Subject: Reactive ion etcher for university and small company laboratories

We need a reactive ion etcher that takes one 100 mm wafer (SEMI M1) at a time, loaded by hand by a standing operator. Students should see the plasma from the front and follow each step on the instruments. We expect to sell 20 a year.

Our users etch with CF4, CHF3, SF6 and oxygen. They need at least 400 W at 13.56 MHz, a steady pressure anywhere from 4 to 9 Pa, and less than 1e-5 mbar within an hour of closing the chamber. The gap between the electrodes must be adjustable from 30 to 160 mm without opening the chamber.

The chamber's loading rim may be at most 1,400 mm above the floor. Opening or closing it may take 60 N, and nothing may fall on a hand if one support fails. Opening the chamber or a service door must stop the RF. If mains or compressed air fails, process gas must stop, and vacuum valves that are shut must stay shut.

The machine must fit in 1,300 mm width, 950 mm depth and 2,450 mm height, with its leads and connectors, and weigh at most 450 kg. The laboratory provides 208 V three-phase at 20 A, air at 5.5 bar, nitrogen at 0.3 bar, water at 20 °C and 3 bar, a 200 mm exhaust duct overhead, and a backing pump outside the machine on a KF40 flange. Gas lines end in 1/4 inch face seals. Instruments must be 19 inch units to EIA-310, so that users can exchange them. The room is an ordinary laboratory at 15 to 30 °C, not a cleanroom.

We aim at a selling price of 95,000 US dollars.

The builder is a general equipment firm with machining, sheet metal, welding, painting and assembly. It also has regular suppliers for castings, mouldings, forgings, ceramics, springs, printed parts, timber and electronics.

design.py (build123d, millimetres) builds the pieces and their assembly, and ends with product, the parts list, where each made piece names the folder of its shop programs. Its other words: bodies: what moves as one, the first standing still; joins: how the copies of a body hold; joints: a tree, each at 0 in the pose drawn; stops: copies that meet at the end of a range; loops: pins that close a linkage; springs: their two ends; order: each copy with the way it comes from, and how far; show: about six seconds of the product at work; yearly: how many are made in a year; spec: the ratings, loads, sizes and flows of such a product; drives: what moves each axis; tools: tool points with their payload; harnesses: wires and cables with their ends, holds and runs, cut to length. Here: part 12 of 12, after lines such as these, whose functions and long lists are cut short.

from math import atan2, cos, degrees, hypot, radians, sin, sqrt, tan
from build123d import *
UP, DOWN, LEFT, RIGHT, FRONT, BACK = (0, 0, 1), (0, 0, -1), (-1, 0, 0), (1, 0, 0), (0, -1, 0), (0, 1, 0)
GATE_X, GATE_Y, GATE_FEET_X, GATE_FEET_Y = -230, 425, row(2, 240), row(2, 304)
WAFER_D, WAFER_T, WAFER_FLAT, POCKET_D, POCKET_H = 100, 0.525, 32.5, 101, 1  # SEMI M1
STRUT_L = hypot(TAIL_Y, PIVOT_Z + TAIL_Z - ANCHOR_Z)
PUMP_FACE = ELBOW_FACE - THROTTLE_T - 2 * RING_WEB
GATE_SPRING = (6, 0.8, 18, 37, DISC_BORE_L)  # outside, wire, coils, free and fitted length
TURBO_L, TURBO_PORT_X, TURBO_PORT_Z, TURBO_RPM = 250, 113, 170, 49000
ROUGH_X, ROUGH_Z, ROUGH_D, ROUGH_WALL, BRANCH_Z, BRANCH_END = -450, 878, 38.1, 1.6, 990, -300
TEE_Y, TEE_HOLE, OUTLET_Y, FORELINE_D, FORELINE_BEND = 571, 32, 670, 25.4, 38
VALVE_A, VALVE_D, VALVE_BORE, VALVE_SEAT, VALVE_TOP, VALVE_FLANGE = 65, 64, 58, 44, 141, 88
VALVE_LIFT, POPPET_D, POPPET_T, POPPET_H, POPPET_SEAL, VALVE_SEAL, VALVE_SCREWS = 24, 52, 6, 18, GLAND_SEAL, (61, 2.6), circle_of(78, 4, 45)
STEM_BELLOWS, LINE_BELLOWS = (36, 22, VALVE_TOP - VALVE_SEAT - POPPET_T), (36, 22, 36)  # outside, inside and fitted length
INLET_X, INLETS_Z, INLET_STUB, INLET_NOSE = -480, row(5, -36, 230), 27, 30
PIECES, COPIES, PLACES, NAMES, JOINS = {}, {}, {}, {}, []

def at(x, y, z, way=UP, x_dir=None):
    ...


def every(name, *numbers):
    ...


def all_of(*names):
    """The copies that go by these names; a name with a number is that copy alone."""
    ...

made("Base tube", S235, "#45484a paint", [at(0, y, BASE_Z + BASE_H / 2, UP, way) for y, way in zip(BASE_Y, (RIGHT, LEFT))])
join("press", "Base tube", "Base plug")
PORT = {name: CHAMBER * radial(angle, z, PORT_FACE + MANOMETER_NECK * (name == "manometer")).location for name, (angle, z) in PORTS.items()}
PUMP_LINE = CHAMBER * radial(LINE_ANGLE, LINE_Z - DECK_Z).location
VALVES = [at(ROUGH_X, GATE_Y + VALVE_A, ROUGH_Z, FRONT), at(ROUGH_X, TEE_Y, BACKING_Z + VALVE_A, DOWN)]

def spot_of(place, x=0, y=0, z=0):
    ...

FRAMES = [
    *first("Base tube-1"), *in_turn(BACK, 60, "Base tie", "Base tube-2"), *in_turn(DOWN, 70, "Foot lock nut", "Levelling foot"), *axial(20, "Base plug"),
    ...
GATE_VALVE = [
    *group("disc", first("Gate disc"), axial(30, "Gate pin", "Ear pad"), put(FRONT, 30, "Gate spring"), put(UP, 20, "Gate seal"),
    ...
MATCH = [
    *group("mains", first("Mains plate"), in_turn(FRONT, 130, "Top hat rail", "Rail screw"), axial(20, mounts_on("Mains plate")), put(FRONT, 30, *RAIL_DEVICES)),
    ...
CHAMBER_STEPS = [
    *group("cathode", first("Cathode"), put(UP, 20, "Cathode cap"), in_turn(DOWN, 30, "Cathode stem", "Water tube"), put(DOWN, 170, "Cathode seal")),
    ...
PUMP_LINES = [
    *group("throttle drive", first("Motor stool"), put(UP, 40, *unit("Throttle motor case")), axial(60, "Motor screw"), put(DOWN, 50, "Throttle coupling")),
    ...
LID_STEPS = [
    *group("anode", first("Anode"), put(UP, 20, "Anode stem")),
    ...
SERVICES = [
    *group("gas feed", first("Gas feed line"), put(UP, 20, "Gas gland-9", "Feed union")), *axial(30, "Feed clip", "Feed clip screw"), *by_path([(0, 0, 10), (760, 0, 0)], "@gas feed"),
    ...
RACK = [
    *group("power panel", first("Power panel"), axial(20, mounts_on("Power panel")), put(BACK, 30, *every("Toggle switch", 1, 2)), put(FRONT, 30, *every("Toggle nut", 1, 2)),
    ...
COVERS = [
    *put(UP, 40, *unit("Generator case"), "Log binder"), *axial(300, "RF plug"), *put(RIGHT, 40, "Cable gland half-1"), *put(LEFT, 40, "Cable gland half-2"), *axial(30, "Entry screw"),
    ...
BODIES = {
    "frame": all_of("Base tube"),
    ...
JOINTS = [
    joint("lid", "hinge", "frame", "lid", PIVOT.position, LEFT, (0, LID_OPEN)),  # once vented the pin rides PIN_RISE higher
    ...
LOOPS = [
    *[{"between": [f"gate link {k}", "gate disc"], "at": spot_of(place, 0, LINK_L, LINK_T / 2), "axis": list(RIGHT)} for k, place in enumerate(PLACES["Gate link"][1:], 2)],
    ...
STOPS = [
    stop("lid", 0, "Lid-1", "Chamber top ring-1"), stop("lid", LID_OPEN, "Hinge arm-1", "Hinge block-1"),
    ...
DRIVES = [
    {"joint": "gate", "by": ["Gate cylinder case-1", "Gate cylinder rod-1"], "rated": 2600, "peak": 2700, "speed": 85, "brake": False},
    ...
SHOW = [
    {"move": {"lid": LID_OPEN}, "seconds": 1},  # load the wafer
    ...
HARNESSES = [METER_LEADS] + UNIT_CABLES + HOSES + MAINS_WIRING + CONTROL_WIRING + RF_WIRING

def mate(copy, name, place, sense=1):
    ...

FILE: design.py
def springs(name, start, finishes, length):
    return [{"copy": copy, "from": [start, spot_of(place)], "to": [finish, spot_of(place, z=length)]} for copy, place, finish in zip(every(name), PLACES[name], finishes)]


product = {
    "name": "Reactive ion etcher",
    "yearly": 20,
    "pieces": PIECES,
    "bodies": BODIES,
    "joins": JOINS,
    "joints": JOINTS,
    "stops": STOPS,
    "loops": LOOPS,
    "springs": [*springs("Gas spring rod", "frame", ["lid"] * 2, STRUT_L), *springs("Gate spring", "gate carriage", ["gate disc"] * 2, GATE_SPRING[4]),
                *springs("Stem bellows", "frame", ["roughing poppet", "foreline poppet"], STEM_BELLOWS[2])],
    "drives": DRIVES,
    "tools": [{"on": "Cathode cover-1", "at": spot_of(PLACES["Wafer"][0]), "payload_kg": 0.05}],
    "order": FRAMES + GATE_VALVE + MATCH + CHAMBER_STEPS + PUMP_LINES + LID_STEPS + SERVICES + RACK + COVERS,
    "show": SHOW,
    "harnesses": HARNESSES,
    "spec": {
        "size": [1150, None, 2200],
        "grams": 390000,  # an estimate, dry
        "volts": 208,
        "watts": 3000,
        "wafer": WAFER_D,
        "mbar": 1e-6,
        "bar": 5.5,  # compressed air
        "rpm": TURBO_RPM,
        "range_c": [15, 60],
        "vacuum": all_of("Chamber shell", "Chamber floor", "Lid", "Pump port", "Throttle body", "Pump elbow", "Gate wall", "Angle valve body"),
        "wetted": all_of("Chamber shell", "Chamber floor", "Lid", "Anode", "Shower plate", "Cathode cover", "Dark space shield", "Window glass", "Manifold tube", "Gas feed line"),
        "meets": ["CF4", "CHF3", "SF6", "O2 plasma"],
        "mates": [
            mate("Side port-1", "CF40 flange", PORT["upper blank"]), mate("Side port-4", "CF40 flange", PORT["pirani"]),
            mate("Line flange-1", "ISO-F160 flange", PUMP_LINE * Pos(0, 0, PUMP_FACE)), mate("Weld flange-4", "KF40 flange", at(ROUGH_X, OUTLET_Y, ROUGH_Z, BACK)),
            mate("Angle valve body-1", "KF40 flange", VALVES[0], -1), mate("Reducing flange-2", "KF40 flange", PLACES["Reducing flange"][1], -1),
            mate("Cathode cover-1", "wafer pocket 100", PLACES["Wafer"][0]), mate("Lid-1", "baseplate hole 26", PLACES["Lid plug"][0]),
            mate("Gas bulkhead-1", "face seal 1/4 male", PLACES["Gas bulkhead"][0] * Pos(0, 0, INLET_NOSE)), ["RF panel-1", "rack 19"],
        ],
        "loads": [{"in": "Gate cylinder case-1", "bar": 5.5}],
        "flows": [
            {"of": "water", "bar": 3, "in": spot_of(PLACES["Water tube"][0], z=2), "out": spot_of(PLACES["Water tube"][1], z=2), "bore": 4},
            {"of": "gas", "bar": 1, "in": [ROUGH_X, GATE_Y, ROUGH_Z + VALVE_A], "out": [ROUGH_X, OUTLET_Y - 5, ROUGH_Z], "open": {"roughing valve": VALVE_LIFT}, "shut": {"roughing valve": 0}, "bore": 18},  # the gap under the lifted poppet; the line has 35
        ],
    },
}
